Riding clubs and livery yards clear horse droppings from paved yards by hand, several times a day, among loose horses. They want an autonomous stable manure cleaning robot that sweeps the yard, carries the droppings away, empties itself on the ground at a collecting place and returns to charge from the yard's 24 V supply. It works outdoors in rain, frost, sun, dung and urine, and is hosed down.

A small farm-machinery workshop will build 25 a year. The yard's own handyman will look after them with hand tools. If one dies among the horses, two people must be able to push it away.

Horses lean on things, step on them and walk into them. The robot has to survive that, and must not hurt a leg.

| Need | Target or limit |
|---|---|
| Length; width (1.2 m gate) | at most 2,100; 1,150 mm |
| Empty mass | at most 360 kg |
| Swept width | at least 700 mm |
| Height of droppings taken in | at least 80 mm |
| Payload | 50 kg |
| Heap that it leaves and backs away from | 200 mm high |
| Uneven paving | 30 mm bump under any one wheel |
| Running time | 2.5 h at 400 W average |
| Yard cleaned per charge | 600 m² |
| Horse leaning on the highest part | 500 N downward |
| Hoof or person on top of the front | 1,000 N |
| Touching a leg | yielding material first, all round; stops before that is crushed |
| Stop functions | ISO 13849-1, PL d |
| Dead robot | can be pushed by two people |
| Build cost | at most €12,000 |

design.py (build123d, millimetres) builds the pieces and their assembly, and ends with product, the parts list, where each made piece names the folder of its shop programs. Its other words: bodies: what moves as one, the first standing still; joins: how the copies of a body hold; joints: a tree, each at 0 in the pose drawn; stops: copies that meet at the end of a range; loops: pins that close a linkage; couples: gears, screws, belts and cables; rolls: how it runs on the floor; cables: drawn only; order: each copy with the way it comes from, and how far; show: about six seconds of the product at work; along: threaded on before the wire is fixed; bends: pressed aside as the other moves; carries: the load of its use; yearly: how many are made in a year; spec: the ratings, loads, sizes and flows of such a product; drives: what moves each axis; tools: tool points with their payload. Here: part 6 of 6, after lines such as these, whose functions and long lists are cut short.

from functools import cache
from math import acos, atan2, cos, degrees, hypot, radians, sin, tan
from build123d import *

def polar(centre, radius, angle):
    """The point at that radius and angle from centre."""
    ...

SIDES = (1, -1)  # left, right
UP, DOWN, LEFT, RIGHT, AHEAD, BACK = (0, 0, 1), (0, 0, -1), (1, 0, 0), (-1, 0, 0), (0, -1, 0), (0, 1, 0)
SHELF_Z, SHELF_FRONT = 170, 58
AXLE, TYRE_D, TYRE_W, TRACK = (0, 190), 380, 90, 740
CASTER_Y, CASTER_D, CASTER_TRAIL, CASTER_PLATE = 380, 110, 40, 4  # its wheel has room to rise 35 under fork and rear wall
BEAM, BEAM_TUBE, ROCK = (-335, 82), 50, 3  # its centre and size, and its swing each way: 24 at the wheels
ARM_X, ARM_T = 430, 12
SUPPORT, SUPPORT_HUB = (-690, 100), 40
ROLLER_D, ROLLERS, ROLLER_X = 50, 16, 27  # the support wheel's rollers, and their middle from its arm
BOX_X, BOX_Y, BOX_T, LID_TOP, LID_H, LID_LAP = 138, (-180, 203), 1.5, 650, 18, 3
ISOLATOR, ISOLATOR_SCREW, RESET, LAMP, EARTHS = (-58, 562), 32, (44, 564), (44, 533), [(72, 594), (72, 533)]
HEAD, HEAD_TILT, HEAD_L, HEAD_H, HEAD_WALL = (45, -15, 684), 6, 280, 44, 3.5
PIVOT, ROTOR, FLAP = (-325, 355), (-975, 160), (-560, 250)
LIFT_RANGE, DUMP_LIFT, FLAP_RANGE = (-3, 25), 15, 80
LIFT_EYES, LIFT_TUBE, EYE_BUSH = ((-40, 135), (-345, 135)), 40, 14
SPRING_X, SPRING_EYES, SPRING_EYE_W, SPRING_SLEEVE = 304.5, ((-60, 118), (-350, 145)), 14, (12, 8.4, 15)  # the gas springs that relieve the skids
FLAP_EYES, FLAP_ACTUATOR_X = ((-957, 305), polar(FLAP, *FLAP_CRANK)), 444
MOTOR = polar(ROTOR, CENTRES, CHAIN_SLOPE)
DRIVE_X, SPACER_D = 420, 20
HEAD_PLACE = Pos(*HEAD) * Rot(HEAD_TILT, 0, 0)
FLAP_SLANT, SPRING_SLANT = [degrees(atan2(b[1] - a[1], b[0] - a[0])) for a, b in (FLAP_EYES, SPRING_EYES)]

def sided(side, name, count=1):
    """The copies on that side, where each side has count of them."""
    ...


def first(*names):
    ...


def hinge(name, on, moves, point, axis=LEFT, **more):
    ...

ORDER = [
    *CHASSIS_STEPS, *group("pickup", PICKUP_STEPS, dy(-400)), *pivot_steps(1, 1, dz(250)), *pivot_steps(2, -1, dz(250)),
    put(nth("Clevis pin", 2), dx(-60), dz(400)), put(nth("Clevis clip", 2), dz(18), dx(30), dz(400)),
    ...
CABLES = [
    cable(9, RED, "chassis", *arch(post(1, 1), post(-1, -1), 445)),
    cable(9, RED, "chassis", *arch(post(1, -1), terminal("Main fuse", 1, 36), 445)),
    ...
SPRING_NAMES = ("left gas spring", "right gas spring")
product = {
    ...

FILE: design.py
    "joints": [
        hinge("left wheel", "chassis", "left wheel", (TRACK / 2, *AXLE)),
        hinge("right wheel", "chassis", "right wheel", (-TRACK / 2, *AXLE)),
        hinge("caster swivel", "chassis", "caster fork", (0, CASTER_Y, SHELF_Z - 12), UP),
        hinge("caster wheel", "caster fork", "caster wheel", (0, CASTER_Y + CASTER_TRAIL, CASTER_D / 2)),
        hinge("rocker", "chassis", "rocker", (0, *BEAM), BACK, range=[-ROCK, ROCK], holds_by="load"),
        hinge("left support wheel", "rocker", "left support wheel", (ARM_X + ARM_T + ROLLER_X, *SUPPORT)),
        hinge("right support wheel", "rocker", "right support wheel", (-ARM_X - ARM_T - ROLLER_X, *SUPPORT)),
        hinge("lift", "chassis", "pickup", (0, *PIVOT), RIGHT, range=list(LIFT_RANGE), holds_by=first("Lift actuator", "Lift rod")),
        hinge("rotor", "pickup", "rotor", (0, *ROTOR)),
        hinge("rotor motor", "pickup", "motor shaft", (-DRIVE_X, *MOTOR)),
        hinge("flap", "pickup", "flap", (0, *FLAP), range=[0, FLAP_RANGE], holds_by=first("Flap actuator", "Flap rod")),
        hinge("lift actuator", "chassis", "lift actuator", (0, *LIFT_EYES[0])),
        {"name": "lift stroke", "type": "slide", "on": "lift actuator", "moves": "lift rod", "at": [0, *LIFT_EYES[1]], "axis": list(AHEAD)},
        hinge("flap actuator", "pickup", "flap actuator", (FLAP_ACTUATOR_X, *FLAP_EYES[0])),
        {"name": "flap stroke", "type": "slide", "on": "flap actuator", "moves": "flap rod", "at": [FLAP_ACTUATOR_X, *FLAP_EYES[1]], "axis": [0, *polar((0, 0), 1, FLAP_SLANT)]},
        *[hinge(name, "chassis", name, (s * SPRING_X, *SPRING_EYES[0])) for s, name in zip(SIDES, SPRING_NAMES)],
        *[{"name": name + " stroke", "type": "slide", "on": name, "moves": name + " rod", "at": [s * SPRING_X, *SPRING_EYES[1]], "axis": [0, *polar((0, 0), 1, SPRING_SLANT)]}
          for s, name in zip(SIDES, SPRING_NAMES)],
        hinge("isolator", "chassis", "isolator", (ISOLATOR[0], BOX_Y[0], ISOLATOR[1]), AHEAD, range=[0, 90], holds_by=first("Isolator", "Isolator shaft")),
    ],
    "stops": [{"joint": "rocker", "at": -s * ROCK, "between": ["Beam-1", *sided(s, "Side plate")]} for s in SIDES],
    "loops": [{"between": ["lift rod", "pickup"], "at": [0, *LIFT_EYES[1]], "axis": list(LEFT)},
              {"between": ["flap rod", "flap"], "at": [FLAP_ACTUATOR_X, *FLAP_EYES[1]], "axis": list(LEFT)},
              *[{"between": [name + " rod", "pickup"], "at": [s * SPRING_X, *SPRING_EYES[1]], "axis": list(LEFT)} for s, name in zip(SIDES, SPRING_NAMES)]],
    # The actuator's tube, with the rod inside it, presses the seal's lips aside
    "bends": [["Port seal-1", "Lift actuator-1"], ["Port seal-1", "Lift rod-1"]],
    "couples": [{"follows": "rotor", "drive": "rotor motor", "between": ["Clutch sprocket-1", "Motor sprocket-1"], "belt": "Chain-1"}],
    # Wheels: 0.64 Nm x 240 x 0.5 = 77 Nm at 12.5 rpm. Rotor motor: 1.9 Nm x 8 x 0.9 = 13.7 Nm at 375 rpm, 296 rpm at the rotor; a ball of dung
    # leaves the paddle at 4.1 m/s and the ramp at 3.4, and the deflector turns it rearward. Lift: 3500 N on an arm of 199 or more.
    # At its driver's 45 A the rotor motor gives 13.7 x 45 / 31 = 19.9 Nm, 25 at the rotor; the clutch, at 30, takes the shock of a sudden jam.
    # Flap: 1500 N on an arm of 74 or more to open; it shuts with 300 N, which is 150 N at its edge, and backs off from what stops it.
    # The gas springs take 460 of the empty pickup's 540 Nm. That leaves 100 N on the skids, and 270 N when it is full. The lift cannot pull, so the
    # emptied pickup comes down by that weight alone: on a foot up to 110 high with 150 N at most, and with 210 N at the top of its travel.
    # A turn then asks 125 (skids, friction 0.4) + 45 (rollers) = 170 of the wheels' 290 Nm. A roller that climbs a 3 mm edge sideways adds 230 for a moment:
    # that is within the 580 peak and the tyres' 445 on dry paving, but not their 300 on wet, so it turns along arcs, where the wheel rolls on past the edge.
    # The two actuators have no brake: their screws lock themselves
    "drives": [
        {"joint": "left wheel", "by": ["Wheel gearbox-1", "Wheel gearbox output-1"], "rated": 75, "peak": 150, "speed": 75, "brake": True},
        {"joint": "right wheel", "by": ["Wheel gearbox-2", "Wheel gearbox output-2"], "rated": 75, "peak": 150, "speed": 75, "brake": True},
        {"joint": "rotor motor", "by": ["Rotor gearmotor-1", "Rotor gearmotor shaft-1"], "rated": 13.5, "peak": 19.5, "speed": 2250, "brake": False},
        {"joint": "lift", "by": ["Lift actuator-1", "Lift rod-1"], "rated": 695, "peak": 770, "speed": 2, "brake": True},
        {"joint": "flap", "by": ["Flap actuator-1", "Flap rod-1"], "rated": 110, "peak": 110, "speed": 6, "brake": True},
    ],
    # The container has 77 litres. The deflector throws the dung to its rear wall, and 55 to 58 are in when the heap's slope reaches the fill sensor.
    "tools": [{"on": "Flap shell-1", "at": [0, FLAP[0] - 30, FLAP[1] - 40], "payload_kg": 50}],
    "rolls": {"along": list(AHEAD), "wheels": [["left wheel", "Tyre-1"], ["right wheel", "Tyre-2"], ["caster wheel", "Caster wheel-1"],
                                               ["left support wheel", "Support wheel-1"], ["right support wheel", "Support wheel-2"]]},
    "cables": CABLES,
    "order": ORDER,
    "show": [
        {"move": {"roll": 900, "rotor motor": 2160}, "seconds": 2.5, "steady": True},
        {"move": {"lift": DUMP_LIFT}, "seconds": 0.7},
        {"move": {"flap": FLAP_RANGE}, "seconds": 0.9},
        {"move": {"lift": LIFT_RANGE[1]}, "seconds": 0.5},
        {"move": {"roll": 0}, "seconds": 1.2},
        {"move": {"flap": 0, "lift": 0}, "seconds": 1},
    ],
    "carries": [{"on": ["Flap shell-1"], "newtons": 500}],
    "spec": {"grams": 280000, "size": [None, None, None], "volts": 24, "watts": 400, "run_hours": 2.5,
             "loads": [{"on": "Head top-1", "newtons": 500, "way": list(DOWN), "at": list((HEAD_PLACE * Pos(0, HEAD_L - 20, HEAD_H / 2)).position)}]},  # a horse leans on the head's tail
}
